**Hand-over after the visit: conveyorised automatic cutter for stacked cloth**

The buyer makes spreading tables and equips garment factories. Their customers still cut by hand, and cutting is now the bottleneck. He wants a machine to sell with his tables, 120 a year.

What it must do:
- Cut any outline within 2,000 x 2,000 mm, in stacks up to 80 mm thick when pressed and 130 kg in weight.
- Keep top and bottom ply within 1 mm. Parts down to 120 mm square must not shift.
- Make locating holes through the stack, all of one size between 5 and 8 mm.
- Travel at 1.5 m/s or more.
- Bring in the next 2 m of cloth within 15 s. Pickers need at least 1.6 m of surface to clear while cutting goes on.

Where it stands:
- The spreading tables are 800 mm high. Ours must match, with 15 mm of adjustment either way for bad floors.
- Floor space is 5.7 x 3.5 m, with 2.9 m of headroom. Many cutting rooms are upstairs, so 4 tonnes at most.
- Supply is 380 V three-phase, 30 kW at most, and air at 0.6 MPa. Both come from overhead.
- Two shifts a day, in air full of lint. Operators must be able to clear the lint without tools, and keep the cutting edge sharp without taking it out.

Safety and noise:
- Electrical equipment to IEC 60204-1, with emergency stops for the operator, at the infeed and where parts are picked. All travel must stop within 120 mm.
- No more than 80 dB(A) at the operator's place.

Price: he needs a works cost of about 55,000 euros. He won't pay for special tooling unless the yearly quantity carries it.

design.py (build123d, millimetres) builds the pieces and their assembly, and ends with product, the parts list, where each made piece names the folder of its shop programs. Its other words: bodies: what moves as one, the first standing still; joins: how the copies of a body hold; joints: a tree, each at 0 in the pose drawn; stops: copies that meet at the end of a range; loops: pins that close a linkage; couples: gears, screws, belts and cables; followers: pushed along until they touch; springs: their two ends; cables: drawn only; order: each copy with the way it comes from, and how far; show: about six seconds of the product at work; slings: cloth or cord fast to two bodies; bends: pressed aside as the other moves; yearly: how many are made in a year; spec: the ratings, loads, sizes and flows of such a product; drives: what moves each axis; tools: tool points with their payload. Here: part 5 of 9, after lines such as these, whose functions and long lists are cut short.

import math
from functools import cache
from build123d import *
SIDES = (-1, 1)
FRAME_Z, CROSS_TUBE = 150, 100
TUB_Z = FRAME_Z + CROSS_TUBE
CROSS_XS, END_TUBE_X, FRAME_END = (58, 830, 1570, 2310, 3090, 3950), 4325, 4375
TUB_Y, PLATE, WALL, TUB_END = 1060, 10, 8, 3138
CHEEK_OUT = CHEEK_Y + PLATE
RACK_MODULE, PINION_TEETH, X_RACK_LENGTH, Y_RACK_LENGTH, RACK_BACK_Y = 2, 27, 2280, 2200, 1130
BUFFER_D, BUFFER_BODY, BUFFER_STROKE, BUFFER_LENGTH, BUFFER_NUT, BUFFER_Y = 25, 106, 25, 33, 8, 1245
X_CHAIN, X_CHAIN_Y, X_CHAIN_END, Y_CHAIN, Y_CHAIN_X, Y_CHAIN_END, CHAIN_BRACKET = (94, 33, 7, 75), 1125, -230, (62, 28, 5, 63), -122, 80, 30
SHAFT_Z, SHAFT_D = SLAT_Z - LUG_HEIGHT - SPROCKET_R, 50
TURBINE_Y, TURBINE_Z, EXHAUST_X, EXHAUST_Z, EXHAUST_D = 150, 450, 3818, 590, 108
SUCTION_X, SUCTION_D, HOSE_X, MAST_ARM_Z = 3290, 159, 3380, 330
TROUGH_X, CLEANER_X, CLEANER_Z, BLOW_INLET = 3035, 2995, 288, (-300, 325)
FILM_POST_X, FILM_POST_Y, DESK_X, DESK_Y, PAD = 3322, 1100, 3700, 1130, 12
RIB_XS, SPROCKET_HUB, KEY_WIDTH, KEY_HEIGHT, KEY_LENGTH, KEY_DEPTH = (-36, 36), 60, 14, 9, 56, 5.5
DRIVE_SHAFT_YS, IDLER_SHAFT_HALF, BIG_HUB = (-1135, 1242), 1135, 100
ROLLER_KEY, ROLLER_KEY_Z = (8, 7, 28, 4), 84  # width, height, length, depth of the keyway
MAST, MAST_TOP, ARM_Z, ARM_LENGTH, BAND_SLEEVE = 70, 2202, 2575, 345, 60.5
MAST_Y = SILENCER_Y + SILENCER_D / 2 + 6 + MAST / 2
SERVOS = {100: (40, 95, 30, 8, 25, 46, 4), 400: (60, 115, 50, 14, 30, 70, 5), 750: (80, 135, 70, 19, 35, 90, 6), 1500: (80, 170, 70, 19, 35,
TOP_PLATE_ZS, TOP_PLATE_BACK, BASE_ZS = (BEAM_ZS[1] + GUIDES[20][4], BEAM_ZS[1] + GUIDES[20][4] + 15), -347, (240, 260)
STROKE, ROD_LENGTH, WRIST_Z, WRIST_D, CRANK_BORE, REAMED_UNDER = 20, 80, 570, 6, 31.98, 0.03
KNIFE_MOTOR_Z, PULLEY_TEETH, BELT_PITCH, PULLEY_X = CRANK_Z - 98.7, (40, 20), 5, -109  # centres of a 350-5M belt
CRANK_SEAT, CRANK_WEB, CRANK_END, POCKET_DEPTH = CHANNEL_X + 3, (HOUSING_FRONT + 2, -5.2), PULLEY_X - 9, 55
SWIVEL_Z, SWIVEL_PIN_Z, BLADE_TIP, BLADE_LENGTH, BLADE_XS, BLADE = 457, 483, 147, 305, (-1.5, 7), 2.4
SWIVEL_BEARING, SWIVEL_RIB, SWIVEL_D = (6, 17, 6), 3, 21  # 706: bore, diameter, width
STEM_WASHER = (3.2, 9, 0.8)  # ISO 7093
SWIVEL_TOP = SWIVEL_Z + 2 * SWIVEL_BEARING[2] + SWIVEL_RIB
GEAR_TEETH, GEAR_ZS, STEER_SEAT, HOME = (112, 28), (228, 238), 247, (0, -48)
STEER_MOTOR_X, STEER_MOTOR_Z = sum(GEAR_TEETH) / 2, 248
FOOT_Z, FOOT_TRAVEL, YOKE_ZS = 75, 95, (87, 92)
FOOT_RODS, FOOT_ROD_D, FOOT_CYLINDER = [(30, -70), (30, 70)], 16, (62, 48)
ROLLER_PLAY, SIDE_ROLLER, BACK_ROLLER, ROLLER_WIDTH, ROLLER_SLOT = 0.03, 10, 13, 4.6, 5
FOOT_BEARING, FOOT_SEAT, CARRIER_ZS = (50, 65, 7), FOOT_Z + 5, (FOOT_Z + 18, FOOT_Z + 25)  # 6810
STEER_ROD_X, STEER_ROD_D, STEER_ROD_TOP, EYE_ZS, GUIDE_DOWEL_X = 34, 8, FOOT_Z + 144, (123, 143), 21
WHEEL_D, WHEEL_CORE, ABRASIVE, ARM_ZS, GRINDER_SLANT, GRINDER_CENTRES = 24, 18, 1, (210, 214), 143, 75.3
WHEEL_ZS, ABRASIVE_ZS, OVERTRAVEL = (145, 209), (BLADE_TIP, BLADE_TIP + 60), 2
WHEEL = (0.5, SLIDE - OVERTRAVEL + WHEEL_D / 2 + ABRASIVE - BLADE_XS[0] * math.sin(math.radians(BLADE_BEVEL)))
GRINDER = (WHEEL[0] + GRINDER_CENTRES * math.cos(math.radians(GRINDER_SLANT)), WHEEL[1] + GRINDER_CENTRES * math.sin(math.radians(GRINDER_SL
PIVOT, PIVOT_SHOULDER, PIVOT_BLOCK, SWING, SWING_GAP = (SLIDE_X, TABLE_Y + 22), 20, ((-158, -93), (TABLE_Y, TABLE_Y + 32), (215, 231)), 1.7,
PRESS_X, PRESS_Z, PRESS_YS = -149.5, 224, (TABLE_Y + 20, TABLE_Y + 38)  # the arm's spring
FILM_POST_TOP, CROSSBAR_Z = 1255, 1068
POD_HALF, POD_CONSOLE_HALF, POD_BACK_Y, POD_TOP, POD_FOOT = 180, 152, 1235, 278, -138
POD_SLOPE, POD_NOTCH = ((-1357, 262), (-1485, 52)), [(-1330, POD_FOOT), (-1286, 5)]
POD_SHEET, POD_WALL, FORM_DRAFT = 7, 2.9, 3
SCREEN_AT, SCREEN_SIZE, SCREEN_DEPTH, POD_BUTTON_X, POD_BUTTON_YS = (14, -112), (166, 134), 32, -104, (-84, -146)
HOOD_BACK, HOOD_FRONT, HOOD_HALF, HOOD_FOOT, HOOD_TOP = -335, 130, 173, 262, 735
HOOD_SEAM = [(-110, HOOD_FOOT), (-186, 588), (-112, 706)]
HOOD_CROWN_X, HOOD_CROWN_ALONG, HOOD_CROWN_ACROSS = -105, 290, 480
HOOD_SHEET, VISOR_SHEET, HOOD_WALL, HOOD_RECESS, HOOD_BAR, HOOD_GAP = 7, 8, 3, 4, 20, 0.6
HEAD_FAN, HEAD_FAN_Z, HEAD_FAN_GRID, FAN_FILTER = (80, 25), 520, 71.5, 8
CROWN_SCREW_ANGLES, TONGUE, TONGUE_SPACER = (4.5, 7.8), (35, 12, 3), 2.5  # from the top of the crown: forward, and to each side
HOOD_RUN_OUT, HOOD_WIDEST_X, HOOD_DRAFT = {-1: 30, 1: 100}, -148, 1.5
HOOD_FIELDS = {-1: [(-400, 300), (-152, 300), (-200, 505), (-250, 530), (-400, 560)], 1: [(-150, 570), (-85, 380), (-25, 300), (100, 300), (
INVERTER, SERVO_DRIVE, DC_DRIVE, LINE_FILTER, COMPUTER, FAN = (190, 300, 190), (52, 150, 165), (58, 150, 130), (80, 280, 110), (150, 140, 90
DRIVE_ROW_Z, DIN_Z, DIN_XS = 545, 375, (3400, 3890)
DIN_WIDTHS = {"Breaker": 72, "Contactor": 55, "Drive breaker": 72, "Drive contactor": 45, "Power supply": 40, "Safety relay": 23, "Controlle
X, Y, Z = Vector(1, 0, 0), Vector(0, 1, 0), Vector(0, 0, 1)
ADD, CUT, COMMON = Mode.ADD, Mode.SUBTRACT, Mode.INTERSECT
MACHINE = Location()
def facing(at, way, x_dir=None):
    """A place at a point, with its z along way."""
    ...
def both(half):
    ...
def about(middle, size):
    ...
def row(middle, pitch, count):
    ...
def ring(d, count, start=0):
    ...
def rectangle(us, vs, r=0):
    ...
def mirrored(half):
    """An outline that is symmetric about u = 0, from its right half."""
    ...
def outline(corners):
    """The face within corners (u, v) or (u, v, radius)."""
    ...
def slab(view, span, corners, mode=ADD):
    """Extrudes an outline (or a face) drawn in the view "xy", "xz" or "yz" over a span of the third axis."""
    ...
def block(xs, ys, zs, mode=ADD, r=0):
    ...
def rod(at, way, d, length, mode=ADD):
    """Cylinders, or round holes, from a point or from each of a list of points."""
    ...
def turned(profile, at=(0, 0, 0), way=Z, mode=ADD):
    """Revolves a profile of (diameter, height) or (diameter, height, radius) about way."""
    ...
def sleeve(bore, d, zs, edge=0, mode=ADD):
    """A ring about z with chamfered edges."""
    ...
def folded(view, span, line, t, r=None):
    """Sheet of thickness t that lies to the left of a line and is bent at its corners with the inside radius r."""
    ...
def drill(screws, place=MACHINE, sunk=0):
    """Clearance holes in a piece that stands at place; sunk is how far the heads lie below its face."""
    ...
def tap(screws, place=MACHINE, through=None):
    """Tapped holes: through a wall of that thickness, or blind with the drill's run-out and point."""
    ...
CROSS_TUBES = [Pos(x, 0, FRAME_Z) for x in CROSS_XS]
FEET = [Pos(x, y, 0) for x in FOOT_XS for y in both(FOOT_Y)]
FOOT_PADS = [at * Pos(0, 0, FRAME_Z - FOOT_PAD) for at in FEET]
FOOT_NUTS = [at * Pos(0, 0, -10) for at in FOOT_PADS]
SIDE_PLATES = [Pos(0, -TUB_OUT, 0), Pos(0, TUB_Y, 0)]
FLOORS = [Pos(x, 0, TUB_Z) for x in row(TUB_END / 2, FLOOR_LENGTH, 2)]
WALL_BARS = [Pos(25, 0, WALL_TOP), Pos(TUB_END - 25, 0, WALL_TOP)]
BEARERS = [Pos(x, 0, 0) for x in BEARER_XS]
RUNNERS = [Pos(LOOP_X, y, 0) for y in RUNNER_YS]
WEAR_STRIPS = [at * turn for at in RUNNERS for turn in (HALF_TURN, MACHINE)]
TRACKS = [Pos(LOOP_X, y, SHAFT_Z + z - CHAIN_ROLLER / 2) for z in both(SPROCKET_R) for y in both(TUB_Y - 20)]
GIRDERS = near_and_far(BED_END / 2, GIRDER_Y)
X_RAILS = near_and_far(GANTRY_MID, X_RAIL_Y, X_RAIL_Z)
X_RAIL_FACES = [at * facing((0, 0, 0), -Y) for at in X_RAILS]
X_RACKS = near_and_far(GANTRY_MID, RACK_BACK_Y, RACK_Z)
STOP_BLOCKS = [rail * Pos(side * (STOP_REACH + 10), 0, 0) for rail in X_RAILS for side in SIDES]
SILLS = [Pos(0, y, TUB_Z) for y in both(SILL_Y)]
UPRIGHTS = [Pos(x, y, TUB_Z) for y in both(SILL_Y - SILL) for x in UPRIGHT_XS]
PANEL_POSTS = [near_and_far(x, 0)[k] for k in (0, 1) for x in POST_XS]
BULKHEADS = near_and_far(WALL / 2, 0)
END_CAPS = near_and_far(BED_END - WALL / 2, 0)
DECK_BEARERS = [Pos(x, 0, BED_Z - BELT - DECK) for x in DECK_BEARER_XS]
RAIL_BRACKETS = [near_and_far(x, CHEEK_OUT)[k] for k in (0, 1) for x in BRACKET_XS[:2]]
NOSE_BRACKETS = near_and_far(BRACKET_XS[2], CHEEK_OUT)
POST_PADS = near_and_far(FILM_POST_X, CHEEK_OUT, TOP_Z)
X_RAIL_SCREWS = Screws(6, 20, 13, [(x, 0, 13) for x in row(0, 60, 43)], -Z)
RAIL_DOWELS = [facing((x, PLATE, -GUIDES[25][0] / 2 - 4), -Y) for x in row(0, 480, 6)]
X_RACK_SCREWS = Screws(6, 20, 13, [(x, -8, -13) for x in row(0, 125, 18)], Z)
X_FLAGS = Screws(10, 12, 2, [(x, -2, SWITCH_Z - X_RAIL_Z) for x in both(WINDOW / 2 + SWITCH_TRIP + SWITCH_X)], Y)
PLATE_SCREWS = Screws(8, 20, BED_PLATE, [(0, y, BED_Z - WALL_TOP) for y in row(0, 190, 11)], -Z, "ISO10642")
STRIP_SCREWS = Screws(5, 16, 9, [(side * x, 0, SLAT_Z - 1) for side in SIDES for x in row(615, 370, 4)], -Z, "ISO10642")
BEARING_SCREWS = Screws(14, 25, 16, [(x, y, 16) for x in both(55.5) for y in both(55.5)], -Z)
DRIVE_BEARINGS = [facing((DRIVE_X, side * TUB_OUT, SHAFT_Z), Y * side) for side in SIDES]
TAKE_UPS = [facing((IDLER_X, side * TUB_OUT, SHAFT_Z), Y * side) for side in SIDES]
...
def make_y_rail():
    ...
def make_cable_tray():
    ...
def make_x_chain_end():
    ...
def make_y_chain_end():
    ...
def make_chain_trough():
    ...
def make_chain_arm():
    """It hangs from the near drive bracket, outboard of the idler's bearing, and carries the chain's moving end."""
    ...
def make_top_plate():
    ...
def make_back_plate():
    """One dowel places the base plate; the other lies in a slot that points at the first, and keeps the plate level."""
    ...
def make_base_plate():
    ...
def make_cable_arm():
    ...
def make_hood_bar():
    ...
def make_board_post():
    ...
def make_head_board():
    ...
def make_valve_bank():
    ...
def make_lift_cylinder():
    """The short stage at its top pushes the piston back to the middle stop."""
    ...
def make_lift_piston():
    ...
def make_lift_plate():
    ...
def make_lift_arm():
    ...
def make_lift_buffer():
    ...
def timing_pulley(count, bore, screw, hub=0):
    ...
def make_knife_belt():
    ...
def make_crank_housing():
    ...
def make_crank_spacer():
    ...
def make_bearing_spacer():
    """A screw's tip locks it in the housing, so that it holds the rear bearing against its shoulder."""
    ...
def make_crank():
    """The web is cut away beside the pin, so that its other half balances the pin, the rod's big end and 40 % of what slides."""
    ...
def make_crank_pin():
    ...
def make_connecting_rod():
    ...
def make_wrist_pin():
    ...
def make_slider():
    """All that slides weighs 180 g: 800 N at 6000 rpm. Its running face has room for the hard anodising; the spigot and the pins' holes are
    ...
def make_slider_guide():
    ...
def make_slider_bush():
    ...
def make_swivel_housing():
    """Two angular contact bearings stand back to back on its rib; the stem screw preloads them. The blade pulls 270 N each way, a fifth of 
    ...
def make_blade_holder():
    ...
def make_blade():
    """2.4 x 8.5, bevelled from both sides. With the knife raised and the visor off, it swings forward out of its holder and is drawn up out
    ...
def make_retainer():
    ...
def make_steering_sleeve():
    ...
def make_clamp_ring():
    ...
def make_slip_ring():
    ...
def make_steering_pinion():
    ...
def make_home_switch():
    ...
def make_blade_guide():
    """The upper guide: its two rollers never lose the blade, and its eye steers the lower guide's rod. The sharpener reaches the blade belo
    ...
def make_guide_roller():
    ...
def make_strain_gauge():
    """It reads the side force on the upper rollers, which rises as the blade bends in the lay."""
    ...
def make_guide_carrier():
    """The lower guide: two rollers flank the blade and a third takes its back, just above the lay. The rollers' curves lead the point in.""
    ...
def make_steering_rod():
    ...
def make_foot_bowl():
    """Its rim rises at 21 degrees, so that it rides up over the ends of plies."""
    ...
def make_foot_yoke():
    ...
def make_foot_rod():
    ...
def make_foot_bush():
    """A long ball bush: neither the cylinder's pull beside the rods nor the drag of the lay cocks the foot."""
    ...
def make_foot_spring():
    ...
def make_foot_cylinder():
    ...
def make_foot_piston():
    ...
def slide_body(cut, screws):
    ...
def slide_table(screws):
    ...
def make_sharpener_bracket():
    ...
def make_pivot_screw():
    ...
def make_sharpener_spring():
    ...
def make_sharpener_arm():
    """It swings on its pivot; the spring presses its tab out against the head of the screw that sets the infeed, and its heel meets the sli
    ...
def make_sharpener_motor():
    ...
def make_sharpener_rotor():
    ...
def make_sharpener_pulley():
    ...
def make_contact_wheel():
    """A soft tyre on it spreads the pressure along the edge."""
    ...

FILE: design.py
@cache
def make_post_strip():
    """The crossbar's holder is set in its row of holes."""
    with BuildPart() as strip:
        slab("yz", (-31, -25), rectangle(both(12), (815, 1130), 3))
        rod([(-31, 0, CROSSBAR_Z + 20 - 40 * k) for k in range(7)], X, 5, 6, CUT)  # M5
        drill(STRIP_END_SCREWS)
    return strip.part


@cache
def make_bar_holder():
    with BuildPart() as holder:
        block((-61, -31), both(12.5), about(CROSSBAR_Z, 60))
        rod((-46, -15, CROSSBAR_Z), Y, 20.5, 30, CUT)
        drill(HOLDER_SCREWS)
        tap(CROSSBAR_SCREW, through=10)
    return holder.part


def make_crossbar():
    with BuildPart() as bar:
        rod((0, -FILM_POST_Y - 18, 0), Y, 20, 2 * FILM_POST_Y + 36)
    return bar.part


# ---------------------------------------------------------------- Formed covers
def pod_form(wall=0):
    """The pod's outer body, or the room inside it, before it is trimmed: two cheeks with the console between them."""
    back, top = 20 - POD_BACK_Y, POD_SLOPE[0][1]
    plan = lambda half, y: (half - wall - LEAN * (-POD_BACK_Y - y), y)
    with BuildPart() as cheeks:
        slab("yz", both(200), [(back, POD_FOOT - 5 + wall), (-1466 + wall, POD_FOOT + 8 + wall), (-1458 + wall, 40, 380 - wall), (-1285 + wall / 2, POD_TOP - 2.6 - wall), (back, POD_TOP + 1 - wall)])
        slab("xy", both(400), mirrored([plan(POD_HALF, back), plan(POD_HALF, -1600)]), COMMON)
        fillet([e for e in cheeks.edges() if e.center().Y < back - 1 and (abs(e.center().X) > 1 or not POD_FOOT + 20 < e.center().Z < POD_TOP - 10)], 10 - wall)
    with BuildPart() as console:
        rod((0, -1100, -200), (0, -0.06, 1), 2 * (392 - wall), 600)
        slab("xy", both(400), mirrored([plan(POD_CONSOLE_HALF, -1262), plan(POD_CONSOLE_HALF, -1600)]), COMMON)
        slab("yz", both(200), [(-1250, POD_FOOT + 5 + wall), (-1600, POD_FOOT + 23 + wall), (-1600, top - 13 - wall), (-1250, top + 5.5 - wall)], COMMON)
        split(bisect_by=POD_FACE.offset(-wall), keep=Keep.BOTTOM)
        fillet([e for e in console.edges() if e.center().Y < -1263], 8 - wall)
    return cheeks.part + console.part


@cache
def make_pod():
    (y0, z0), (y1, z1) = POD_NOTCH
    outer, room = pod_form(), pod_form(POD_WALL)
    with BuildPart() as pod:
        add(outer)
        add(room, mode=CUT)
        slab("yz", both(300), [(2 * y0 - y1, 2 * z0 - z1), (y1, z1, 5), (-POD_BACK_Y, z1), (-POD_BACK_Y, 400), (0, 400), (0, 2 * z0 - z1)], CUT)  # trimmed to clear the side panel
        extrude(POD_FACE * outline(rectangle(about(SCREEN_AT[0], SCREEN_SIZE[0] - 10), about(SCREEN_AT[1], SCREEN_SIZE[1] - 10), 3)), 8, both=True, mode=CUT)
        rod([POD_FACE.from_local_coords((POD_BUTTON_X, y, 1)) for y in POD_BUTTON_YS], -POD_FACE.z_dir, 22.3, 8, CUT)
        drill(POD_SCREWS)
    return pod.part


@cache
def make_touch_panel():
    width, height = SCREEN_SIZE
    with BuildPart() as panel:
        block(both(width / 2), both(height / 2), (0, 3), r=4)
        block(both(width / 2 - 5.1), both(height / 2 - 5.1), (-SCREEN_DEPTH, 0), r=4)
        tap(SCREEN_SCREWS)
    return panel.part


@cache
def make_panel_bracket():
    """It draws the touch panel against the pod's wall."""
    half, back = SCREEN_SIZE[1] / 2 + 2, -SCREEN_DEPTH - 2
    with BuildPart() as bracket:
        folded("yz", both(20), [(-half, -POD_WALL), (-half, back), (half, back), (half, -POD_WALL)], 2)
        drill(SCREEN_SCREWS)
    return bracket.part


@cache
def make_stop_button():
    with BuildPart() as button:
        turned([(0, -45), (22, -45), (22, 0), (30, 0), (30, 8), (22, 10), (22, 20), (40, 22), (40, 28), (30, 34), (0, 35)])
    return button.part


@cache
def make_start_button():
    with BuildPart() as button:
        turned([(0, -40), (22, -40), (22, 0), (29, 0), (28, 8), (22, 8), (22, 11), (0, 12)])
    return button.part


def recess(side, wall):
    """A shallow field in both flanks, with ramps of 30 degrees."""
    run = 2 * HOOD_RECESS / math.tan(math.radians(30))
    grown = lambda by: Face(outline(HOOD_FIELDS[side]).outer_wire().offset_2d(by + wall * math.tan(math.radians(15)), kind=Kind.INTERSECTION))
    for hand in SIDES:
        flank = Pos(HOOD_WIDEST_X, hand * (HOOD_HALF - wall), 0) * Rot(0, 0, -side * hand * HOOD_DRAFT)
        loft([flank * Pos(-HOOD_WIDEST_X, hand * y, 0) * (Plane.XZ * grown(by)) for y, by in ((-HOOD_RECESS, 0.1), (HOOD_RECESS, run + 0.1))], ruled=True, mode=CUT)


@cache
def hood_form(side, wall=0):
    """The outer body of the hood (-1) or the visor (1), or the room inside it: a round-nosed plan under a barrel crown."""
    tip, mouth = (HOOD_BACK if side < 0 else HOOD_FRONT) - side * wall, HOOD_CROWN_X - side * HOOD_RUN_OUT[side]
    half = lambda x: hood_half(side, x) - wall
    corner = 45 - wall if side < 0 else half(tip) * math.tan(math.radians(45 + HOOD_DRAFT / 2))
    along, across = HOOD_CROWN_ALONG - wall, HOOD_CROWN_ACROSS - wall
    edge = along - across + math.sqrt(across ** 2 - 200 ** 2)
    with BuildPart() as crown:
        with BuildSketch():
            with BuildLine():
                ThreePointArc((edge, -200), (along, 0), (edge, 200))
                Polyline((edge, 200), (0, 200), (0, -200), (edge, -200))
            make_face()
        revolve(axis=Axis((0, 0, 0), -Y), revolution_arc=180)
        block(both(400), both(200), (-400, 0))
        split(bisect_by=Plane.YZ, keep=Keep.TOP if side > 0 else Keep.BOTTOM)
        extrude(crown.faces().sort_by(Axis.X)[0 if side > 0 else -1], HOOD_RUN_OUT[side] + 20)
    with BuildPart() as hood:
        slab("xy", (0, 800), [(mouth, -half(mouth)), (tip, -half(tip), corner), (tip, half(tip), corner), (mouth, half(mouth))])
        split(bisect_by=Plane((tip, 0, HOOD_FOOT - 12 + wall), z_dir=(-side * LEAN, 0, 1)))
        add(Pos(HOOD_CROWN_X, 0, HOOD_TOP - HOOD_CROWN_ALONG) * Rot(0, side * HOOD_DRAFT, 0) * crown.part, mode=COMMON)
        fillet([e for e in hood.edges() if e.bounding_box().min.Z > 450 and side * (e.center().X - mouth) > 1], 10 - wall)
        recess(side, wall)
    return hood.part


def hood_shell(side):
    """What lies behind (-1) or before (1) the seam."""
    (x0, z0), knee, (x2, z2) = HOOD_SEAM
    seam = [(x + side * HOOD_GAP / 2, z) for x, z in ((x0, z0), knee, (2 * x2 - knee[0], 2 * z2 - knee[1]))]
    outer, room = hood_form(side), hood_form(side, HOOD_WALL)
    with BuildPart() as shell:
        add(outer)
        add(room, mode=CUT)
        slab("xz", both(300), seam + [(side * 500, seam[-1][1]), (side * 500, z0)], COMMON)
        drill(HOOD_SCREWS)
    return shell.part


def make_hood():
    vents = [(0, 0)] + ring(31, 6) + ring(62, 6) + ring(31 * math.sqrt(3), 6, 30)
    shell = hood_shell(-1)
    with BuildPart() as hood:
        add(shell)
        rod([(HOOD_VENT * Pos(x, y, 1)).position for x, y in vents], X, 13, HOOD_WALL + 2, CUT)
        drill(HEAD_FAN_SCREWS.on(HOOD_VENT))
    return hood.part


def make_head_fan():
    """It blows 45 m3/h of filtered air over the servos and out at the foot of the hood: 200 W warm it by 13 K."""
    (size, depth), face = HEAD_FAN, -HOOD_WALL
    with BuildPart() as fan:
        block(both(size / 2), both(size / 2), (face - depth, face), r=4)
        sleeve(34, size - 4, (face - depth, face), mode=CUT)
        for k in range(4):
            with Locations(Rot(0, 0, 45 * k) * Pos(0, 0, face - depth + 1.5)):
                Box(size - 2, 3, 3)
        tap(HEAD_FAN_SCREWS, through=depth)
    return fan.part


def make_fan_filter():
    half = HEAD_FAN[0] / 2 + 2
    with BuildPart() as guard:
        block(both(half), both(half), (0, FAN_FILTER), r=5)
        for y in row(0, 9, 7):
            block(both(30), about(y, 6), (0, FAN_FILTER), CUT, 2)
        drill(HEAD_FAN_SCREWS)
    return guard.part


def make_visor():
    shell = hood_shell(1)
    with BuildPart() as visor:
        add(shell)
        drill(CROWN_SCREW.on(CROWN_SEATS))
    return visor.part


@cache
def make_visor_tongue():
    """It hooks under the hood's crown and keeps the seam level."""
    (length, width, thick), top = TONGUE, -CROWN_SCREW.grip
    with BuildPart() as tongue:
        block((-length, width / 2), both(width / 2), (top - thick, top), r=3)
        tap(CROWN_SCREW, through=thick)
    return tongue.part


# ---------------------------------------------------------------- Electrics
def mounting_plate(bay):
    slab("xz", (-CHEEK_OUT - 3, -CHEEK_OUT), rectangle(BAY_XS[bay], BAY_ZS, 5))
    drill(BAY_SCREWS[bay])
    tap(UNIT_SCREWS, through=3)


def make_drive_plate():
    with BuildPart() as plate:
        mounting_plate(0)
        tap(DIN_SCREWS.on(DIN_RAIL), through=3)
        drill(EARTH_SCREW)
    return plate.part


def make_mains_plate():
    with BuildPart() as plate:
        mounting_plate(1)
        rod(FAN_AT.position, Y, 114, 3, CUT)
        tap(FAN_SCREWS.on(FAN_AT), through=3)
    return plate.part


@cache
def make_unit(size):
    """A drive or box with two ears, cooling slots and a terminal block."""
    width, height, depth = size
    with BuildPart() as unit:
        block(both(width / 2), both(height / 2 + 12), (0, 3), r=3)
        block(both(width / 2), both(height / 2), (0, depth - 10))
        block(both(0.35 * width), (-0.45 * height, -0.15 * height), (0, depth))
        for y in row(0.25 * height, 0.08 * height, 4):
            block(both(0.35 * width), about(y, 4), (depth - 13, depth), CUT)
        drill(ear_screws(size))
    return unit.part


def make_inverter():
    width, height, _ = INVERTER
    with BuildPart() as inverter:
        add(make_unit(INVERTER))
        for x in row(0, 8, 22):  # air ways between the fins
            block(about(x, 6), both(height / 2), (8, 88), CUT)
        for x in both(width / 4):
            block(about(x, 80), (height / 2, height / 2 + 25), (14, 94))
            turned([(32, 0), (76, 0), (76, 23), (32, 23)], (x, height / 2 + 2, 54), Y, CUT)
    return inverter.part


def make_cabinet_fan():
    with BuildPart() as fan:
        block(both(FAN[0] / 2), both(FAN[1] / 2), (0, FAN[2]), r=6)
        sleeve(48, 114, (0, FAN[2]), mode=CUT)
        for k in range(4):
            with Locations(Rot(0, 0, 45 * k) * Pos(0, 0, FAN[2] - 2)):
                Box(116, 4, 4)
        drill(FAN_SCREWS)
    return fan.part


def make_din_rail():
    with BuildPart() as rail:  # EN 60715
        slab("yz", both((DIN_XS[1] - DIN_XS[0]) / 2), mirrored([(13.5, 0), (13.5, 6.5), (17.5, 6.5), (17.5, 7.5), (12.5, 7.5), (12.5, 1)]))
        drill(DIN_SCREWS)
    return rail.part


def din_unit(name, depth):
    with BuildPart() as unit:
        slab("yz", both(DIN_WIDTHS[name] / 2), mirrored([(17.5, 7.5), (17.5, 3), (45, 3), (45, 0.7 * depth), (24, 0.7 * depth), (24, depth)]))
    return unit.part


def make_air_regulator():
    with BuildPart() as regulator:
        turned([(0, -25), (22, -25), (22, 0), (0, 0)])
        block(both(25), both(25), (0, 48), r=4)
        rod((0, 25, 24), Y, 32, 40)
        rod((0, -25, 24), -Y, 38, 75)
        rod((0, 0, 48), Z, 40, 18)
    return regulator.part


def make_vacuum_sensor():
    with BuildPart() as sensor:
        turned([(0, -WALL), (10, -WALL), (10, 0), (22, 0), (22, 50), (0, 50)])
    return sensor.part


@cache
def make_air_valve():
    with BuildPart() as valve:
        block(both(25), both(25), (0, 22), r=4)
        block(both(13), both(13), (22, 62), r=3)
        drill(BLOW_VALVE_SCREWS)
    return valve.part


@cache
def make_grommet(hole, length):
    with BuildPart() as grommet:  # its inner lip is not drawn
        turned([(hole - 3.5, -length), (hole, -length), (hole, 0), (hole + 6, 0), (hole + 6, 2), (hole - 3.5, 2)])
    return grommet.part


if __name__ == "__main__":
    assembly = Compound(children=[
        *[at * make_cross_tube() for at in CROSS_TUBES],  # Cross tube
        Pos(END_TUBE_X, 0, FRAME_Z) * make_end_tube(),  # End tube-1
        *[at * make_foot_pad() for at in FOOT_PADS],  # Foot pad
        *[at * make_levelling_foot() for at in FEET],  # Levelling foot
        *[at * make_thin_nut(20, 30, 10) for at in FOOT_NUTS],  # Foot nut
        *[at * make_side_plate() for at in SIDE_PLATES],  # Side plate
        *[at * make_tub_floor() for at in FLOORS],  # Tub floor
        MACHINE * make_infeed_wall(),  # Infeed wall-1
        Pos(TUB_END - WALL, 0, 0) * make_discharge_wall(),  # Discharge wall-1
        *[at * make_wall_bar() for at in WALL_BARS],  # Wall bar
        *[at * make_bearer() for at in BEARERS],  # Bearer
        *[at * make_runner() for at in RUNNERS],  # Runner
        *[at * make_chain_track() for at in TRACKS],  # Chain track
        Pos(TROUGH_X, 0, TUB_Z + WALL) * make_cleaner_trough(),  # Cleaner trough-1
        Pos(CLEANER_X, 0, CLEANER_Z) * make_blow_pipe(),  # Blow pipe-1
        *[at * make_girder() for at in GIRDERS],  # Girder
        *[at * make_rail_seat() for at in X_RAILS],  # Rail seat
        *[at * make_rack_seat() for at in X_RACKS],  # Rack seat
        *[at * make_stop_block() for at in STOP_BLOCKS],  # Stop block
        *[at * make_jack_lug() for at in JACK_LUGS],  # Jack lug
        *[at * make_sill() for at in SILLS],  # Sill
        *[at * make_upright() for at in UPRIGHTS],  # Upright
        MACHINE * make_near_top_bar(),  # Near top bar-1
        MACHINE * make_far_top_bar(),  # Far top bar-1
        MACHINE * make_end_bar(),  # End bar-1
        *[at * make_panel_post() for at in PANEL_POSTS],  # Panel post
        *[at * make_bulkhead() for at in BULKHEADS],  # Bulkhead
        *[at * make_end_cap() for at in END_CAPS],  # End cap
        MACHINE * make_near_cheek(),  # Near cheek-1
        MACHINE * make_far_cheek(),  # Far cheek-1
        *[at * make_deck_bearer() for at in DECK_BEARERS],  # Deck bearer
        MACHINE * make_deck(),  # Deck-1
        *[at * make_rail_bracket() for at in RAIL_BRACKETS],  # Rail bracket
        *[at * make_nose_bracket() for at in NOSE_BRACKETS],  # Nose bracket
        *[at * make_post_pad() for at in POST_PADS],  # Post pad
        MACHINE * make_desk_pad(),  # Desk pad-1
        MACHINE * make_mast_shelf(),  # Mast shelf-1
        MACHINE * make_turbine_bed(),  # Turbine bed-1
        MACHINE * make_filter_case(),  # Filter case-1
        MACHINE * make_filter_roof(),  # Filter roof-1
        MACHINE * make_filter_flange(),  # Filter flange-1
        *[at * make_wear_strip() for at in WEAR_STRIPS],  # Wear strip
        *[at * STRIP_SCREWS.part() for at in STRIP_SCREWS.on(RUNNERS).places],  # Strip screw
        *[at * make_slat() for at in SLATS],  # Slat
        *[at * make_bristle_row() for at in SLATS],  # Bristle row
        *[at * SLAT_SCREWS.part() for at in SLAT_SCREWS.on(SLATS).places],  # Screw M6x16
        *[at * make_conveyor_chain() for at in CHAINS],  # Conveyor chain
        *[at * make_conveyor_sprocket() for at in SPROCKETS],  # Conveyor sprocket
        DRIVE_SHAFT * make_drive_shaft(),  # Drive shaft-1
        IDLER_SHAFT * make_idler_shaft(),  # Idler shaft-1
        *[at * make_key(SHAFT_D, KEY_WIDTH, KEY_HEIGHT, KEY_LENGTH, KEY_DEPTH) for at in SHAFT_KEYS],  # Shaft key
        BIG_SPROCKET * Pos(0, 0, 8 - BIG_HUB / 2) * make_key(SHAFT_D, KEY_WIDTH, KEY_HEIGHT, BIG_HUB, KEY_DEPTH),  # Drive key-1
        *[at * HUB_SCREWS.part() for at in HUB_SCREWS.on(SPROCKETS[:2] + [BIG_SPROCKET]).places],  # Set screw M8x12
        *[at * HUB_SCREWS.part() for at in HUB_SCREWS.on(SPROCKETS[2:]).places],  # Set screw M8x12
        *[at * make_flange_bearing() for at in DRIVE_BEARINGS],  # Drive bearing
        *[at * make_flange_bearing() for at in IDLER_BEARINGS],  # Idler bearing
        *[at * make_bearing_ring(SHAFT_D, 63, (3, 55), RING_SCREW) for at in DRIVE_BEARINGS],  # Drive bearing ring
        *[at * make_bearing_ring(SHAFT_D, 63, (3, 55), RING_SCREW) for at in IDLER_BEARINGS],  # Idler bearing ring
        *[at * RING_SCREW.part() for at in RING_SCREW.on(DRIVE_BEARINGS + IDLER_BEARINGS).places],  # Shaft ring screw
        *[at * make_ring(SHAFT_D, 68.2, 8) for at in SHAFT_SEALS],  # Shaft seal
        *[at * BEARING_SCREWS.part() for at in BEARING_SCREWS.on(DRIVE_BEARINGS + IDLER_BEARINGS).places],  # Screw M14x25
        *[at * make_take_up_plate() for at in TAKE_UPS],  # Take-up plate
        *[at * TAKE_UP_SCREWS.part() for at in TAKE_UP_SCREWS.on(TAKE_UPS).places],  # Screw M10x20
        *[at * JACK_SCREWS.part() for at in JACK_SCREWS.on(JACK_LUGS).places],  # Jack screw
        BIG_SPROCKET * make_big_sprocket(),  # Big sprocket-1
        CONVEYOR_PINION * make_conveyor_pinion(),  # Conveyor pinion-1

        *[at * PINION_HUB_SCREW.part() for at in PINION_HUB_SCREW.on(CONVEYOR_PINION).places],  # Set screw M8x12
        MACHINE * make_drive_chain(),  # Drive chain-1
        CONVEYOR_GEARMOTOR * make_conveyor_gearmotor(),  # Conveyor gearmotor-1
        CONVEYOR_GEARMOTOR * make_conveyor_motor_shaft(),  # Conveyor motor shaft-1
        *[at * CONVEYOR_MOTOR_SCREWS.part() for at in CONVEYOR_MOTOR_SCREWS.on(CONVEYOR_GEARMOTOR).places],  # Conveyor motor screw
        *[at * make_flange_nut(12, 18, 26) for at in CONVEYOR_MOTOR_NUTS],  # Conveyor motor nut
        *[at * make_edge_seal() for at in EDGE_SEALS],  # Edge seal
        MACHINE * make_entry_plate(),  # Entry plate-1
        MACHINE * make_comb(),  # Comb-1
        *[at * PLATE_SCREWS.part() for at in PLATE_SCREWS.on(WALL_BARS).places],  # Plate screw
        *[at * make_roller_tube() for at in [FIRST_ROLLER, NOSE_ROLLER]],  # Roller tube
        *[at * make_roller_journal() for at in JOURNALS],  # Roller journal
        JOURNALS[1] * Pos(0, 0, ROLLER_KEY_Z) * make_key(25, *ROLLER_KEY),  # Roller key-1
        *[at * make_roller_cap() for at in ROLLER_CAPS],  # Roller cap
        *[at * make_ring(32.1, 47, 12) for at in NOSE_BEARINGS],  # Nose bearing
        *[at * make_ring(25, 32, 12) for at in NOSE_BEARINGS],  # Nose bearing ring
        *[at * make_nose_spacer() for at in NOSE_SPACERS],  # Nose spacer
        NOSE_ROLLER * make_nose_axle(),  # Nose axle-1
        *[at * TENSION_SCREWS.part() for at in TENSION_SCREWS.places],  # Tension screw
        *[at * make_roller_bearing() for at in ROLLER_BEARINGS],  # Roller bearing
        *[at * make_bearing_ring(25, 34, (1, 36), SMALL_RING_SCREW) for at in ROLLER_BEARINGS],  # Roller bearing ring
        *[at * SMALL_RING_SCREW.part() for at in SMALL_RING_SCREW.on(ROLLER_BEARINGS).places],  # Set screw M5x5
        *[at * ROLLER_BEARING_SCREWS.part() for at in ROLLER_BEARING_SCREWS.on(ROLLER_BEARINGS).places],  # Screw M14x25
        *[at * make_belt_sprocket() for at in BELT_SPROCKETS],  # Belt sprocket
        *[at * SMALL_HUB_SCREWS.part() for at in SMALL_HUB_SCREWS.on(BELT_SPROCKETS).places],  # Belt sprocket screw
        MACHINE * make_belt_chain(),  # Belt chain-1
        BELT_GEARMOTOR * make_belt_gearmotor(),  # Belt gearmotor-1
        BELT_GEARMOTOR * make_belt_motor_shaft(),  # Belt motor shaft-1
        *[at * BELT_MOTOR_SCREWS.part() for at in BELT_MOTOR_SCREWS.on(BELT_GEARMOTOR).places],  # Screw M10x20
        MACHINE * make_unloading_belt(),  # Unloading belt-1
        FILTER_LID * make_filter_lid(),  # Filter lid-1
        FILTER_LID * make_lid_gasket(),  # Lid gasket-1
        Pos(SUCTION_X, TURBINE_Y, TURBINE_Z) * make_suction_pipe(),  # Suction pipe-1
        Pos(SUCTION_X, TURBINE_Y, TURBINE_Z) * make_filter_spigot(),  # Filter spigot-1
        *[at * make_hatch() for at in HATCHES],  # Hatch
        *[at * make_hatch_gasket() for at in HATCHES],  # Hatch gasket
        *[at * HATCH_SCREWS.part() for at in HATCH_SCREWS.on(HATCHES).places],  # Hatch screw
        FILTER_LID * make_filter_cartridge(),  # Filter cartridge-1
        *[at * CARTRIDGE_SCREWS.part() for at in CARTRIDGE_SCREWS.on(FILTER_LID).places],  # Screw M6x16
        *[at * FILTER_SCREWS.part() for at in FILTER_SCREWS.places],  # Filter screw
        SUCTION * make_suction_hose(),  # Suction hose-1
        *[at * make_hose_clip(171) for at in [SUCTION * Pos(0, 0, z) for z in (33, 295)]],  # Suction hose clip
        *[at * make_turbine_mount() for at in TURBINE_MOUNTS],  # Turbine mount
        TURBINE * make_turbine(),  # Turbine-1
        TURBINE * make_impeller(),  # Impeller-1
        *[at * TURBINE_SCREWS.part() for at in TURBINE_SCREWS.on(TURBINE_MOUNTS).places],  # Turbine screw
        facing((EXHAUST_X, TURBINE_Y, EXHAUST_Z), Y) * make_exhaust_hose(),  # Exhaust hose-1
        *[at * make_hose_clip(EXHAUST_D + 10) for at in [facing((EXHAUST_X, TURBINE_Y + y, EXHAUST_Z), Y) for y in (250, 320)]],  # Exhaust hose clip
        STACK * make_exhaust_pipe(),  # Exhaust pipe-1
        STACK * make_exhaust_riser(),  # Exhaust riser-1
        *[at * make_silencer_disc() for at in SILENCER_DISCS],  # Silencer disc
        STACK * make_silencer_shell(),  # Silencer shell-1
        STACK * make_silencer_core(),  # Silencer core-1
        STACK * make_silencer_wool(),  # Silencer wool-1
        STACK * make_silencer_stack(),  # Silencer stack-1
        STACK * make_silencer_band(),  # Silencer band-1
        MACHINE * make_mast(),  # Mast-1
        MACHINE * make_mast_foot(),  # Mast foot-1
        MACHINE * make_mast_pad(),  # Mast pad-1
        *[at * MAST_SCREWS.part() for at in MAST_SCREWS.places],  # Screw M8x30
        *[at * BAND_SCREWS.part() for at in BAND_SCREWS.places],  # Band screw
        *[at * make_ring(6.4, 12, BAND_SLEEVE) for at in [at * Pos(0, 0, -BAND_SLEEVE) for at in BAND_SCREWS.places]],  # Band sleeve
        MAINS_CLAMP * make_mains_clamp(),  # Mains clamp-1
        *[at * MAINS_CLAMP_SCREW.part() for at in MAINS_CLAMP_SCREW.on(MAINS_CLAMP).places],  # Button screw M6x16
        Pos(EXHAUST_X - 21, MAST_Y - 8, 0) * make_mast_pole(),  # Mast pole-1
        Pos(EXHAUST_X - 21, MAST_Y - 8, ARM_Z) * make_mast_arm(),  # Mast arm-1
        Pos(EXHAUST_X - 11, MAST_Y - 8, ARM_Z - 20) * make_mast_brace(),  # Mast brace-1
        *[at * make_x_rail() for at in X_RAIL_FACES],  # X rail
        *[at * X_RAIL_SCREWS.part() for at in X_RAIL_SCREWS.on(X_RAIL_FACES).places],  # Screw M6x20
        *[at * make_pin(8, 14) for at in [rail * at for rail in X_RAILS for at in RAIL_DOWELS]],  # Rail dowel
        *[at * make_x_block() for at in X_BLOCKS],  # X block
        *[at * X_BLOCK_SCREWS.part() for at in X_BLOCK_SCREWS.on(X_BLOCKS).places],  # Screw M6x20
        *[at * make_rack(X_RACK_LENGTH, X_RACK_SCREWS) for at in X_RACKS],  # X rack
        *[at * X_RACK_SCREWS.part() for at in X_RACK_SCREWS.on(X_RACKS).places],  # Screw M6x20
        *[at * X_FLAGS.part() for at in X_FLAGS.on(X_RAILS).places],  # X flag
        *[at * make_ring(10.5, 20, 2) for at in [at * Pos(0, 0, -2) for at in X_FLAGS.on(X_RAILS).places]],  # X flag washer
        *[at * make_buffer() for at in X_BUFFERS],  # X buffer
        *[at * make_thin_nut(BUFFER_D, 32, BUFFER_NUT) for at in X_BUFFER_NUTS],  # Buffer nut
        *[at * make_end_plate() for at in ENDS],  # End plate
        *[at * make_drive_bracket() for at in ENDS],  # Drive bracket
        *[at * make_bracket_shim() for at in ENDS],  # Bracket shim
        *[at * make_beam_shim() for at in ENDS],  # Beam shim
        *[at * BRACKET_SCREWS.part() for at in BRACKET_SCREWS.on(ENDS).places],  # Screw M6x30
        *[at * make_gearbox(750, X_GEARBOX_SCREWS, X_MOTOR_SCREWS) for at in X_GEARBOXES],  # X gearbox
        *[at * make_gearbox_output(750) for at in X_PINIONS],  # X gearbox output
        *[at * make_gearbox_input(750) for at in X_MOTORS],  # X gearbox input
        *[at * X_GEARBOX_SCREWS.part() for at in X_GEARBOX_SCREWS.on(X_GEARBOXES).places],  # Screw M6x20
        *[at * make_pinion(750, X_PINION_SCREW) for at in X_PINIONS],  # X pinion
        *[at * X_PINION_SCREW.part() for at in X_PINION_SCREW.on(X_PINIONS).places],  # Set screw M5x8
        *[at * make_servo(750) for at in [at * Rot(0, 0, 90) for at in X_MOTORS]],  # X servo
        *[at * make_servo_rotor(750) for at in X_MOTORS],  # X servo rotor
        *[at * X_MOTOR_SCREWS.part() for at in X_MOTOR_SCREWS.on(X_MOTORS).places],  # Screw M6x20
        *[at * make_proximity_switch() for at in X_SWITCHES],  # X switch
        *[at * SWITCH_SCREW.part() for at in SWITCH_SCREW.on(X_SWITCHES).places],  # Screw M4x16
        *[at * make_junction_box() for at in [end * JUNCTION for end in ENDS]],  # Junction box
        *[at * JUNCTION_SCREWS.part() for at in JUNCTION_SCREWS.on([end * JUNCTION for end in ENDS]).places],  # Screw M4x12
        GANTRY * make_beam(),  # Beam-1
        *[at * BEAM_SCREWS.part() for at in BEAM_SCREWS.on(ENDS).places],  # Beam screw
        *[at * make_pin(6, 30) for at in BEAM_DOWELS],  # Dowel 6x30
        *[at * make_y_rail() for at in Y_RAILS],  # Y rail
        *[at * Y_RAIL_SCREWS.part() for at in Y_RAIL_SCREWS.on(Y_RAILS).places],  # Screw M5x20
        Y_RACK * make_rack(Y_RACK_LENGTH, Y_RACK_SCREWS),  # Y rack-1
        *[at * Y_RACK_SCREWS.part() for at in Y_RACK_SCREWS.on(Y_RACK).places],  # Screw M6x25
        *[at * Y_FLAGS.part() for at in Y_FLAGS.on(GANTRY).places],  # Button screw M5x8
        *[at * make_buffer() for at in Y_BUFFERS],  # Y buffer
        *[at * make_thin_nut(BUFFER_D, 32, BUFFER_NUT) for at in Y_BUFFER_NUTS],  # Buffer nut
        *[at * make_cable_tray() for at in TRAYS],  # Cable tray
        *[at * TRAY_SCREWS.part() for at in TRAY_SCREWS.on(TRAYS).places],  # Button screw M5x8
        Y_CHAIN_AT * make_y_chain_end(),  # Y chain-1
        Y_CHAIN_AT * Pos(Y_LOOP[1], 0, 2 * Y_CHAIN[3]) * make_y_chain_end(),  # Y chain-2
        *[at * Y_CHAIN_SCREWS[0].part() for at in Y_CHAIN_SCREWS[0].on(Y_CHAIN_AT).places],  # Button screw M4x6
        *[at * Y_CHAIN_SCREWS[1].part() for at in Y_CHAIN_SCREWS[1].on(Y_CHAIN_AT).places],  # Button screw M4x6
        MACHINE * make_chain_trough(),  # Chain trough-1
        X_CHAIN_AT * make_x_chain_end(),  # X chain-1
        X_CHAIN_AT * Pos(X_LOOP[1], 0, X_CHAIN[1] + 2 * X_CHAIN[3]) * Rot(180, 0, 0) * make_x_chain_end(),  # X chain-2
        *[at * X_CHAIN_SCREWS[0].part() for at in X_CHAIN_SCREWS[0].on(X_CHAIN_AT).places],  # Button screw M5x8
        *[at * X_CHAIN_SCREWS[1].part() for at in X_CHAIN_SCREWS[1].on(X_CHAIN_AT).places],  # Button screw M5x8
        GANTRY * make_chain_arm(),  # Chain arm-1
        *[at * CHAIN_ARM_SCREWS.part() for at in CHAIN_ARM_SCREWS.on(GANTRY).places],  # Screw M5x16
        *[at * guide_block(20, TOP_BLOCK_SCREWS) for at in in_head(TOP_BLOCKS)],  # Top block
        *[at * guide_block(20, FRONT_BLOCK_SCREWS) for at in in_head(FRONT_BLOCKS)],  # Front block
        *[at * TOP_BLOCK_SCREWS.part() for at in TOP_BLOCK_SCREWS.on(in_head(TOP_BLOCKS)).places],  # Screw M5x20
        *[at * FRONT_BLOCK_SCREWS.part() for at in FRONT_BLOCK_SCREWS.on(in_head(FRONT_BLOCKS)).places],  # Screw M5x25
        HEAD * make_top_plate(),  # Top plate-1
        HEAD * make_back_plate(),  # Back plate-1
        *[at * TOP_PLATE_SCREWS.part() for at in TOP_PLATE_SCREWS.on(HEAD).places],  # Screw M6x25
        HEAD * make_base_plate(),  # Base plate-1
        *[at * BASE_SCREWS.part() for at in BASE_SCREWS.on(HEAD).places],  # Base screw
        *[at * make_pin(6, 30) for at in in_head(BASE_DOWELS)],  # Dowel 6x30
        HEAD * Y_DRIVE * make_gearbox(400, Y_GEARBOX_SCREWS, Y_MOTOR_SCREWS),  # Y gearbox-1
        Y_PINION * make_gearbox_output(400),  # Y gearbox output-1
        Y_MOTOR * make_gearbox_input(400),  # Y gearbox input-1
        *[at * Y_GEARBOX_SCREWS.part() for at in Y_GEARBOX_SCREWS.on(HEAD * Y_DRIVE).places],  # Screw M6x20
        Y_PINION * make_pinion(400, Y_PINION_SCREW),  # Y pinion-1
        *[at * Y_PINION_SCREW.part() for at in Y_PINION_SCREW.on(Y_PINION).places],  # Set screw M5x8
        Y_MOTOR * make_servo(400),  # Y servo-1
        Y_MOTOR * make_servo_rotor(400),  # Y servo rotor-1
        *[at * Y_MOTOR_SCREWS.part() for at in Y_MOTOR_SCREWS.on(Y_MOTOR).places],  # Screw M5x16
        *[at * make_proximity_switch() for at in in_head(HEAD_SWITCHES)],  # Head switch
        *[at * SWITCH_SCREW.part() for at in SWITCH_SCREW.on(in_head(HEAD_SWITCHES)).places],  # Screw M4x16
        HEAD * make_cable_arm(),  # Cable arm-1
        *[at * CABLE_ARM_SCREWS.part() for at in CABLE_ARM_SCREWS.on(HEAD).places],  # Button screw M5x16
        *[at * make_hood_bar() for at in in_head(HOOD_BARS)],  # Hood bar
        *[at * HOOD_BAR_SCREWS.part() for at in HOOD_BAR_SCREWS.on(HEAD).places],  # Screw M5x35
        *[at * make_board_post() for at in in_head(BOARD_POSTS)],  # Board post
        HEAD * BOARD * make_head_board(),  # Head board-1
        *[at * BOARD_SCREWS.part() for at in BOARD_SCREWS.on(in_head(BOARD_POSTS)).places],  # Board screw
        HEAD * VALVE_BANK * make_valve_bank(),  # Valve bank-1
        *[at * VALVE_SCREWS.part() for at in VALVE_SCREWS.on(HEAD * VALVE_BANK).places],  # Screw M4x25
        *[at * guide_rail(15, 340, LIFT_RAIL_SCREWS) for at in in_head(LIFT_RAILS)],  # Lift rail
        *[at * LIFT_RAIL_SCREWS.part() for at in LIFT_RAIL_SCREWS.on(in_head(LIFT_RAILS)).places],  # Screw M4x20
        *[at * guide_block(15, LIFT_BLOCK_SCREWS) for at in in_head(LIFT_BLOCKS)],  # Lift block
        *[at * LIFT_BLOCK_SCREWS.part() for at in LIFT_BLOCK_SCREWS.on(in_head(LIFT_BLOCKS)).places],  # Screw M4x16
        HEAD * LIFT_BARREL * make_lift_cylinder(),  # Lift cylinder-1
        HEAD * LIFT_BARREL * make_lift_piston(),  # Lift piston-1
        *[at * LIFT_BARREL_SCREWS.part() for at in LIFT_BARREL_SCREWS.on(HEAD * LIFT_BARREL).places],  # Screw M5x25
        HEAD * make_lift_plate(),  # Lift plate-1
        HEAD * make_lift_arm(),  # Lift arm-1
        *[at * LIFT_ARM_SCREWS.part() for at in LIFT_ARM_SCREWS.on(HEAD).places],  # Screw M5x25
        *[at * LIFT_ROD_SCREW.part() for at in LIFT_ROD_SCREW.on(HEAD).places],  # Screw M8x30
        HEAD * LIFT_BUFFER * make_lift_buffer(),  # Lift buffer-1
        HEAD * KNIFE_MOTOR * Rot(0, 0, -90) * make_servo(1500),  # Knife servo-1
        HEAD * KNIFE_MOTOR * make_servo_rotor(1500),  # Knife servo rotor-1
        *[at * KNIFE_MOTOR_SCREWS.part() for at in KNIFE_MOTOR_SCREWS.on(HEAD * KNIFE_MOTOR).places],  # Screw M6x20
        HEAD * PULLEYS[0] * timing_pulley(PULLEY_TEETH[0], SERVOS[1500][3], MOTOR_PULLEY_SCREW),  # Motor pulley-1
        HEAD * PULLEYS[1] * timing_pulley(PULLEY_TEETH[1], 15, CRANK_PULLEY_SCREW, CRANK_SEAT - PULLEY_X),  # Crank pulley-1
        *[at * MOTOR_PULLEY_SCREW.part() for at in MOTOR_PULLEY_SCREW.on(HEAD * PULLEYS[0]).places],  # Motor pulley screw
        *[at * CRANK_PULLEY_SCREW.part() for at in CRANK_PULLEY_SCREW.on(HEAD * PULLEYS[1]).places],  # Set screw M4x6
        HEAD * make_knife_belt(),  # Knife belt-1
        HEAD * make_crank_housing(),  # Crank housing-1
        *[at * HOUSING_SCREWS.part() for at in HOUSING_SCREWS.on(HEAD).places],  # Screw M5x25
        *[at * make_pin(5, 20) for at in in_head(HOUSING_DOWELS)],  # Housing dowel
        *[at * make_ring(20.5, 32, 9) for at in in_head(CRANK_BEARINGS)],  # Crank bearing
        *[at * make_ring(15, 20.4, 9) for at in in_head(CRANK_BEARINGS)],  # Crank bearing ring
        HEAD * CRANK * make_crank_spacer(),  # Crank spacer-1
        HEAD * CRANK * make_bearing_spacer(),  # Bearing spacer-1
        *[at * SPACER_SCREW.part() for at in SPACER_SCREW.on(HEAD).places],  # Screw M4x12
        HEAD * CRANK * make_crank(),  # Crank-1
        HEAD * CRANK * Pos(STROKE / 2, 0, 0) * make_crank_pin(),  # Crank pin-1
        HEAD * facing((0, 0, WRIST_Z), X, Z) * make_connecting_rod(),  # Connecting rod-1
        HEAD * CRANK * Pos(STROKE / 2, 0, -5) * make_ring(10.03, 14, 10),  # Needle bearing-1
        HEAD * facing((-5, 0, WRIST_Z), X) * make_ring(WRIST_D + 0.02, 8, 10),  # Wrist bush-1
        HEAD * facing((0, 0, WRIST_Z), X) * make_wrist_pin(),  # Wrist pin-1
        HEAD * make_slider(),  # Slider-1
        HEAD * make_slider_guide(),  # Slider guide-1
        HEAD * make_slider_bush(),  # Slider bush-1
        *[at * GUIDE_SCREWS.part() for at in GUIDE_SCREWS.on(HEAD).places],  # Guide screw
        *[at * make_pin(5, 50) for at in in_head(SLIDER_DOWELS)],  # Slider dowel
        HEAD * make_swivel_housing(),  # Swivel housing-1
        HEAD * facing((0, -10, SWIVEL_PIN_Z), Y) * make_pin(4, 20),  # Swivel pin-1
        *[at * make_race(*SWIVEL_BEARING, True) for at in in_head(SWIVEL_BEARINGS)],  # Swivel bearing
        *[at * make_race(*SWIVEL_BEARING, False) for at in in_head(SWIVEL_BEARINGS)],  # Swivel bearing ring
        HEAD * Pos(0, 0, SWIVEL_Z + SWIVEL_BEARING[2]) * make_ring(6.1, 9, SWIVEL_RIB),  # Swivel spacer-1
        HEAD * make_blade_holder(),  # Blade holder-1
        HEAD * Pos(0, 0, SWIVEL_TOP) * make_ring(*STEM_WASHER),  # Stem washer-1
        *[at * STEM_SCREW.part() for at in STEM_SCREW.on(HEAD).places],  # Screw M3x10
        HEAD * facing((0, BLADE / 2, BLADE_TIP), -Y, X) * make_blade(),  # Blade-1
        *[at * BLADE_SCREWS.part() for at in BLADE_SCREWS.on(HEAD).places],  # Set screw M4x6
        HEAD * Pos(0, 0, STEER_SEAT) * make_ring(65.1, 80, BASE_ZS[1] - STEER_SEAT),  # Steering bearing-1
        HEAD * Pos(0, 0, STEER_SEAT) * make_ring(50, 65, BASE_ZS[1] - STEER_SEAT),  # Steering bearing ring-1
        HEAD * Pos(*HOME, GEAR_ZS[1] + 1) * make_home_switch(),  # Home switch-1
        HEAD * make_retainer(),  # Retainer-1
        *[at * RETAINER_SCREWS.part() for at in RETAINER_SCREWS.on(HEAD).places],  # Screw M4x12
        HEAD * make_steering_sleeve(),  # Steering sleeve-1
        HEAD * make_clamp_ring(),  # Clamp ring-1
        *[at * CLAMP_SCREWS.part() for at in CLAMP_SCREWS.on(HEAD).places],  # Screw M3x12
        HEAD * make_slip_ring(),  # Slip ring-1
        HEAD * Pos(0, 0, BASE_ZS[1] + 12) * make_ring(29, 44, 16),  # Slip ring rotor-1

        *[at * SLIP_RING_SCREW.part() for at in SLIP_RING_SCREW.on(HEAD).places],  # Screw M3x12
        HEAD * STEER_MOTOR * make_servo(100),  # Steering servo-1
        HEAD * STEER_MOTOR * make_servo_rotor(100),  # Steering rotor-1
        *[at * SMALL_MOTOR_SCREWS.part() for at in SMALL_MOTOR_SCREWS.on(HEAD * STEER_MOTOR).places],  # Screw M4x16
        HEAD * Pos(STEER_MOTOR_X, 0, 0) * make_steering_pinion(),  # Steering pinion-1
        *[at * STEER_PINION_SCREW.part() for at in STEER_PINION_SCREW.on(HEAD * Pos(STEER_MOTOR_X, 0, 0)).places],  # Steering pinion screw
        HEAD * make_blade_guide(),  # Blade guide-1
        *[at * POST_SCREWS.part() for at in POST_SCREWS.on(HEAD).places],  # Screw M4x20
        *[at * make_guide_roller() for at in in_head(GUIDE_ROLLERS)],  # Guide roller
        HEAD * make_strain_gauge(),  # Strain gauge-1
        HEAD * Pos(GUIDE_DOWEL_X, 0, GEAR_ZS[0] - 8) * make_pin(5, 16),  # Guide dowel-1
        HEAD * Pos(STEER_ROD_X, 0, EYE_ZS[0]) * make_ring(STEER_ROD_D + 0.04, STEER_ROD_D + 2, EYE_ZS[1] - EYE_ZS[0], 0.3),  # Eye bush-1
        HEAD * make_guide_carrier(),  # Guide carrier-1
        HEAD * Pos(STEER_ROD_X, 0, 0) * make_steering_rod(),  # Steering rod-1
        *[at * Pos(0, 0, -ROLLER_WIDTH / 2) * make_ring(3, SIDE_ROLLER, ROLLER_WIDTH) for at in in_head(SIDE_ROLLERS)],  # Side roller
        *[at * Pos(0, 0, -8) * make_pin(3, 20) for at in in_head(SIDE_ROLLERS)],  # Side roller pin
        HEAD * BACK_ROLLER_AT * Pos(0, 0, -ROLLER_WIDTH / 2) * make_ring(4, BACK_ROLLER, ROLLER_WIDTH),  # Back roller-1
        HEAD * BACK_ROLLER_AT * Pos(0, 0, -10) * make_pin(4, 24),  # Back roller pin-1
        HEAD * Pos(0, 0, FOOT_SEAT) * make_race(*FOOT_BEARING, True),  # Foot bearing-1
        HEAD * Pos(0, 0, FOOT_SEAT) * make_race(*FOOT_BEARING, False),  # Foot bearing ring-1
        HEAD * make_foot_bowl(),  # Foot bowl-1
        HEAD * make_foot_yoke(),  # Foot yoke-1
        *[at * BOWL_SCREWS.part() for at in BOWL_SCREWS.on(HEAD).places],  # Screw M4x12
        *[at * make_foot_rod() for at in in_head(FOOT_ROD_PLACES)],  # Foot rod
        *[at * FOOT_ROD_SCREWS.part() for at in FOOT_ROD_SCREWS.on(HEAD).places],  # Screw M5x16
        *[at * make_foot_bush() for at in in_head(FOOT_ROD_PLACES)],  # Foot bush
        *[at * FOOT_BUSH_SCREWS.part() for at in FOOT_BUSH_SCREWS.on(in_head(FOOT_ROD_PLACES)).places],  # Screw M4x16
        *[at * make_foot_spring() for at in [at * Pos(0, 0, YOKE_ZS[1]) for at in in_head(FOOT_ROD_PLACES)]],  # Foot spring
        HEAD * Pos(*FOOT_CYLINDER, 0) * make_foot_cylinder(),  # Foot cylinder-1
        HEAD * Pos(*FOOT_CYLINDER, 0) * make_foot_piston(),  # Foot piston-1
        HEAD * SHARPENER_SLIDE * slide_body(drill, SLIDE_SIDE_SCREWS),  # Sharpener cylinder-1
        HEAD * SHARPENER_SLIDE * slide_table(SHARPENER_ARM_SCREWS),  # Sharpener table-1
        *[at * SLIDE_SIDE_SCREWS.part() for at in SLIDE_SIDE_SCREWS.on(HEAD * SHARPENER_SLIDE).places],  # Screw M5x40
        HEAD * make_sharpener_arm(),  # Sharpener arm-1
        HEAD * make_sharpener_bracket(),  # Sharpener bracket-1
        HEAD * Pos(*PIVOT, ARM_ZS[1] + 0.05) * make_ring(8.02, 12, PIVOT_SHOULDER - 0.1, 0.3),  # Pivot bush-1
        HEAD * Pos(*PIVOT, ARM_ZS[1]) * make_pivot_screw(),  # Pivot screw-1
        *[at * make_thin_nut(6, 10, 3.2) for at in in_head([Pos(*PIVOT, ARM_ZS[0] - 3.2)])],  # Thin nut M6
        HEAD * facing((PRESS_X, PRESS_YS[0], PRESS_Z), Y) * make_sharpener_spring(),  # Sharpener spring-1
        *[at * PRESS_SCREW.part() for at in PRESS_SCREW.on(HEAD).places],  # Infeed screw
        *[at * SHARPENER_ARM_SCREWS.part() for at in SHARPENER_ARM_SCREWS.on(HEAD * SHARPENER_SLIDE).places],  # Screw M5x40
        HEAD * make_sharpener_motor(),  # Sharpener motor-1
        HEAD * Pos(*GRINDER, 0) * make_sharpener_rotor(),  # Sharpener rotor-1
        *[at * GRINDER_SCREWS.part() for at in GRINDER_SCREWS.on(HEAD).places],  # Screw M3x10
        HEAD * Pos(*GRINDER, 0) * make_sharpener_pulley(),  # Sharpener pulley-1
        *[at * GRINDER_PULLEY_SCREW.part() for at in GRINDER_PULLEY_SCREW.on(HEAD).places],  # Set screw M4x6
        HEAD * Pos(*WHEEL, 0) * make_contact_wheel(),  # Contact wheel-1
        HEAD * Pos(*WHEEL, WHEEL_ZS[0]) * make_ring(WHEEL_CORE - 0.5, WHEEL_D, WHEEL_ZS[1] - WHEEL_ZS[0]),  # Wheel tyre-1
        *[at * make_ring(8.3, 13, 5) for at in in_head(WHEEL_BEARINGS)],  # Wheel bearing
        *[at * make_ring(6, 8.2, 5) for at in in_head(WHEEL_BEARINGS)],  # Wheel bearing ring
        HEAD * Pos(*WHEEL, WHEEL_ZS[0] + 5) * make_ring(6.1, 8, WHEEL_ZS[1] - WHEEL_ZS[0] - 10),  # Wheel spacer-1
        HEAD * Pos(*WHEEL, WHEEL_ZS[1]) * make_ring(6.1, 8, ARM_ZS[0] - WHEEL_ZS[1]),  # Wheel collar-1
        *[at * WHEEL_SCREW.part() for at in WHEEL_SCREW.on(HEAD).places],  # Wheel screw
        *[at * make_thin_nut(6, 10, 3.2) for at in in_head([Pos(*WHEEL, ARM_ZS[1])])],  # Thin nut M6
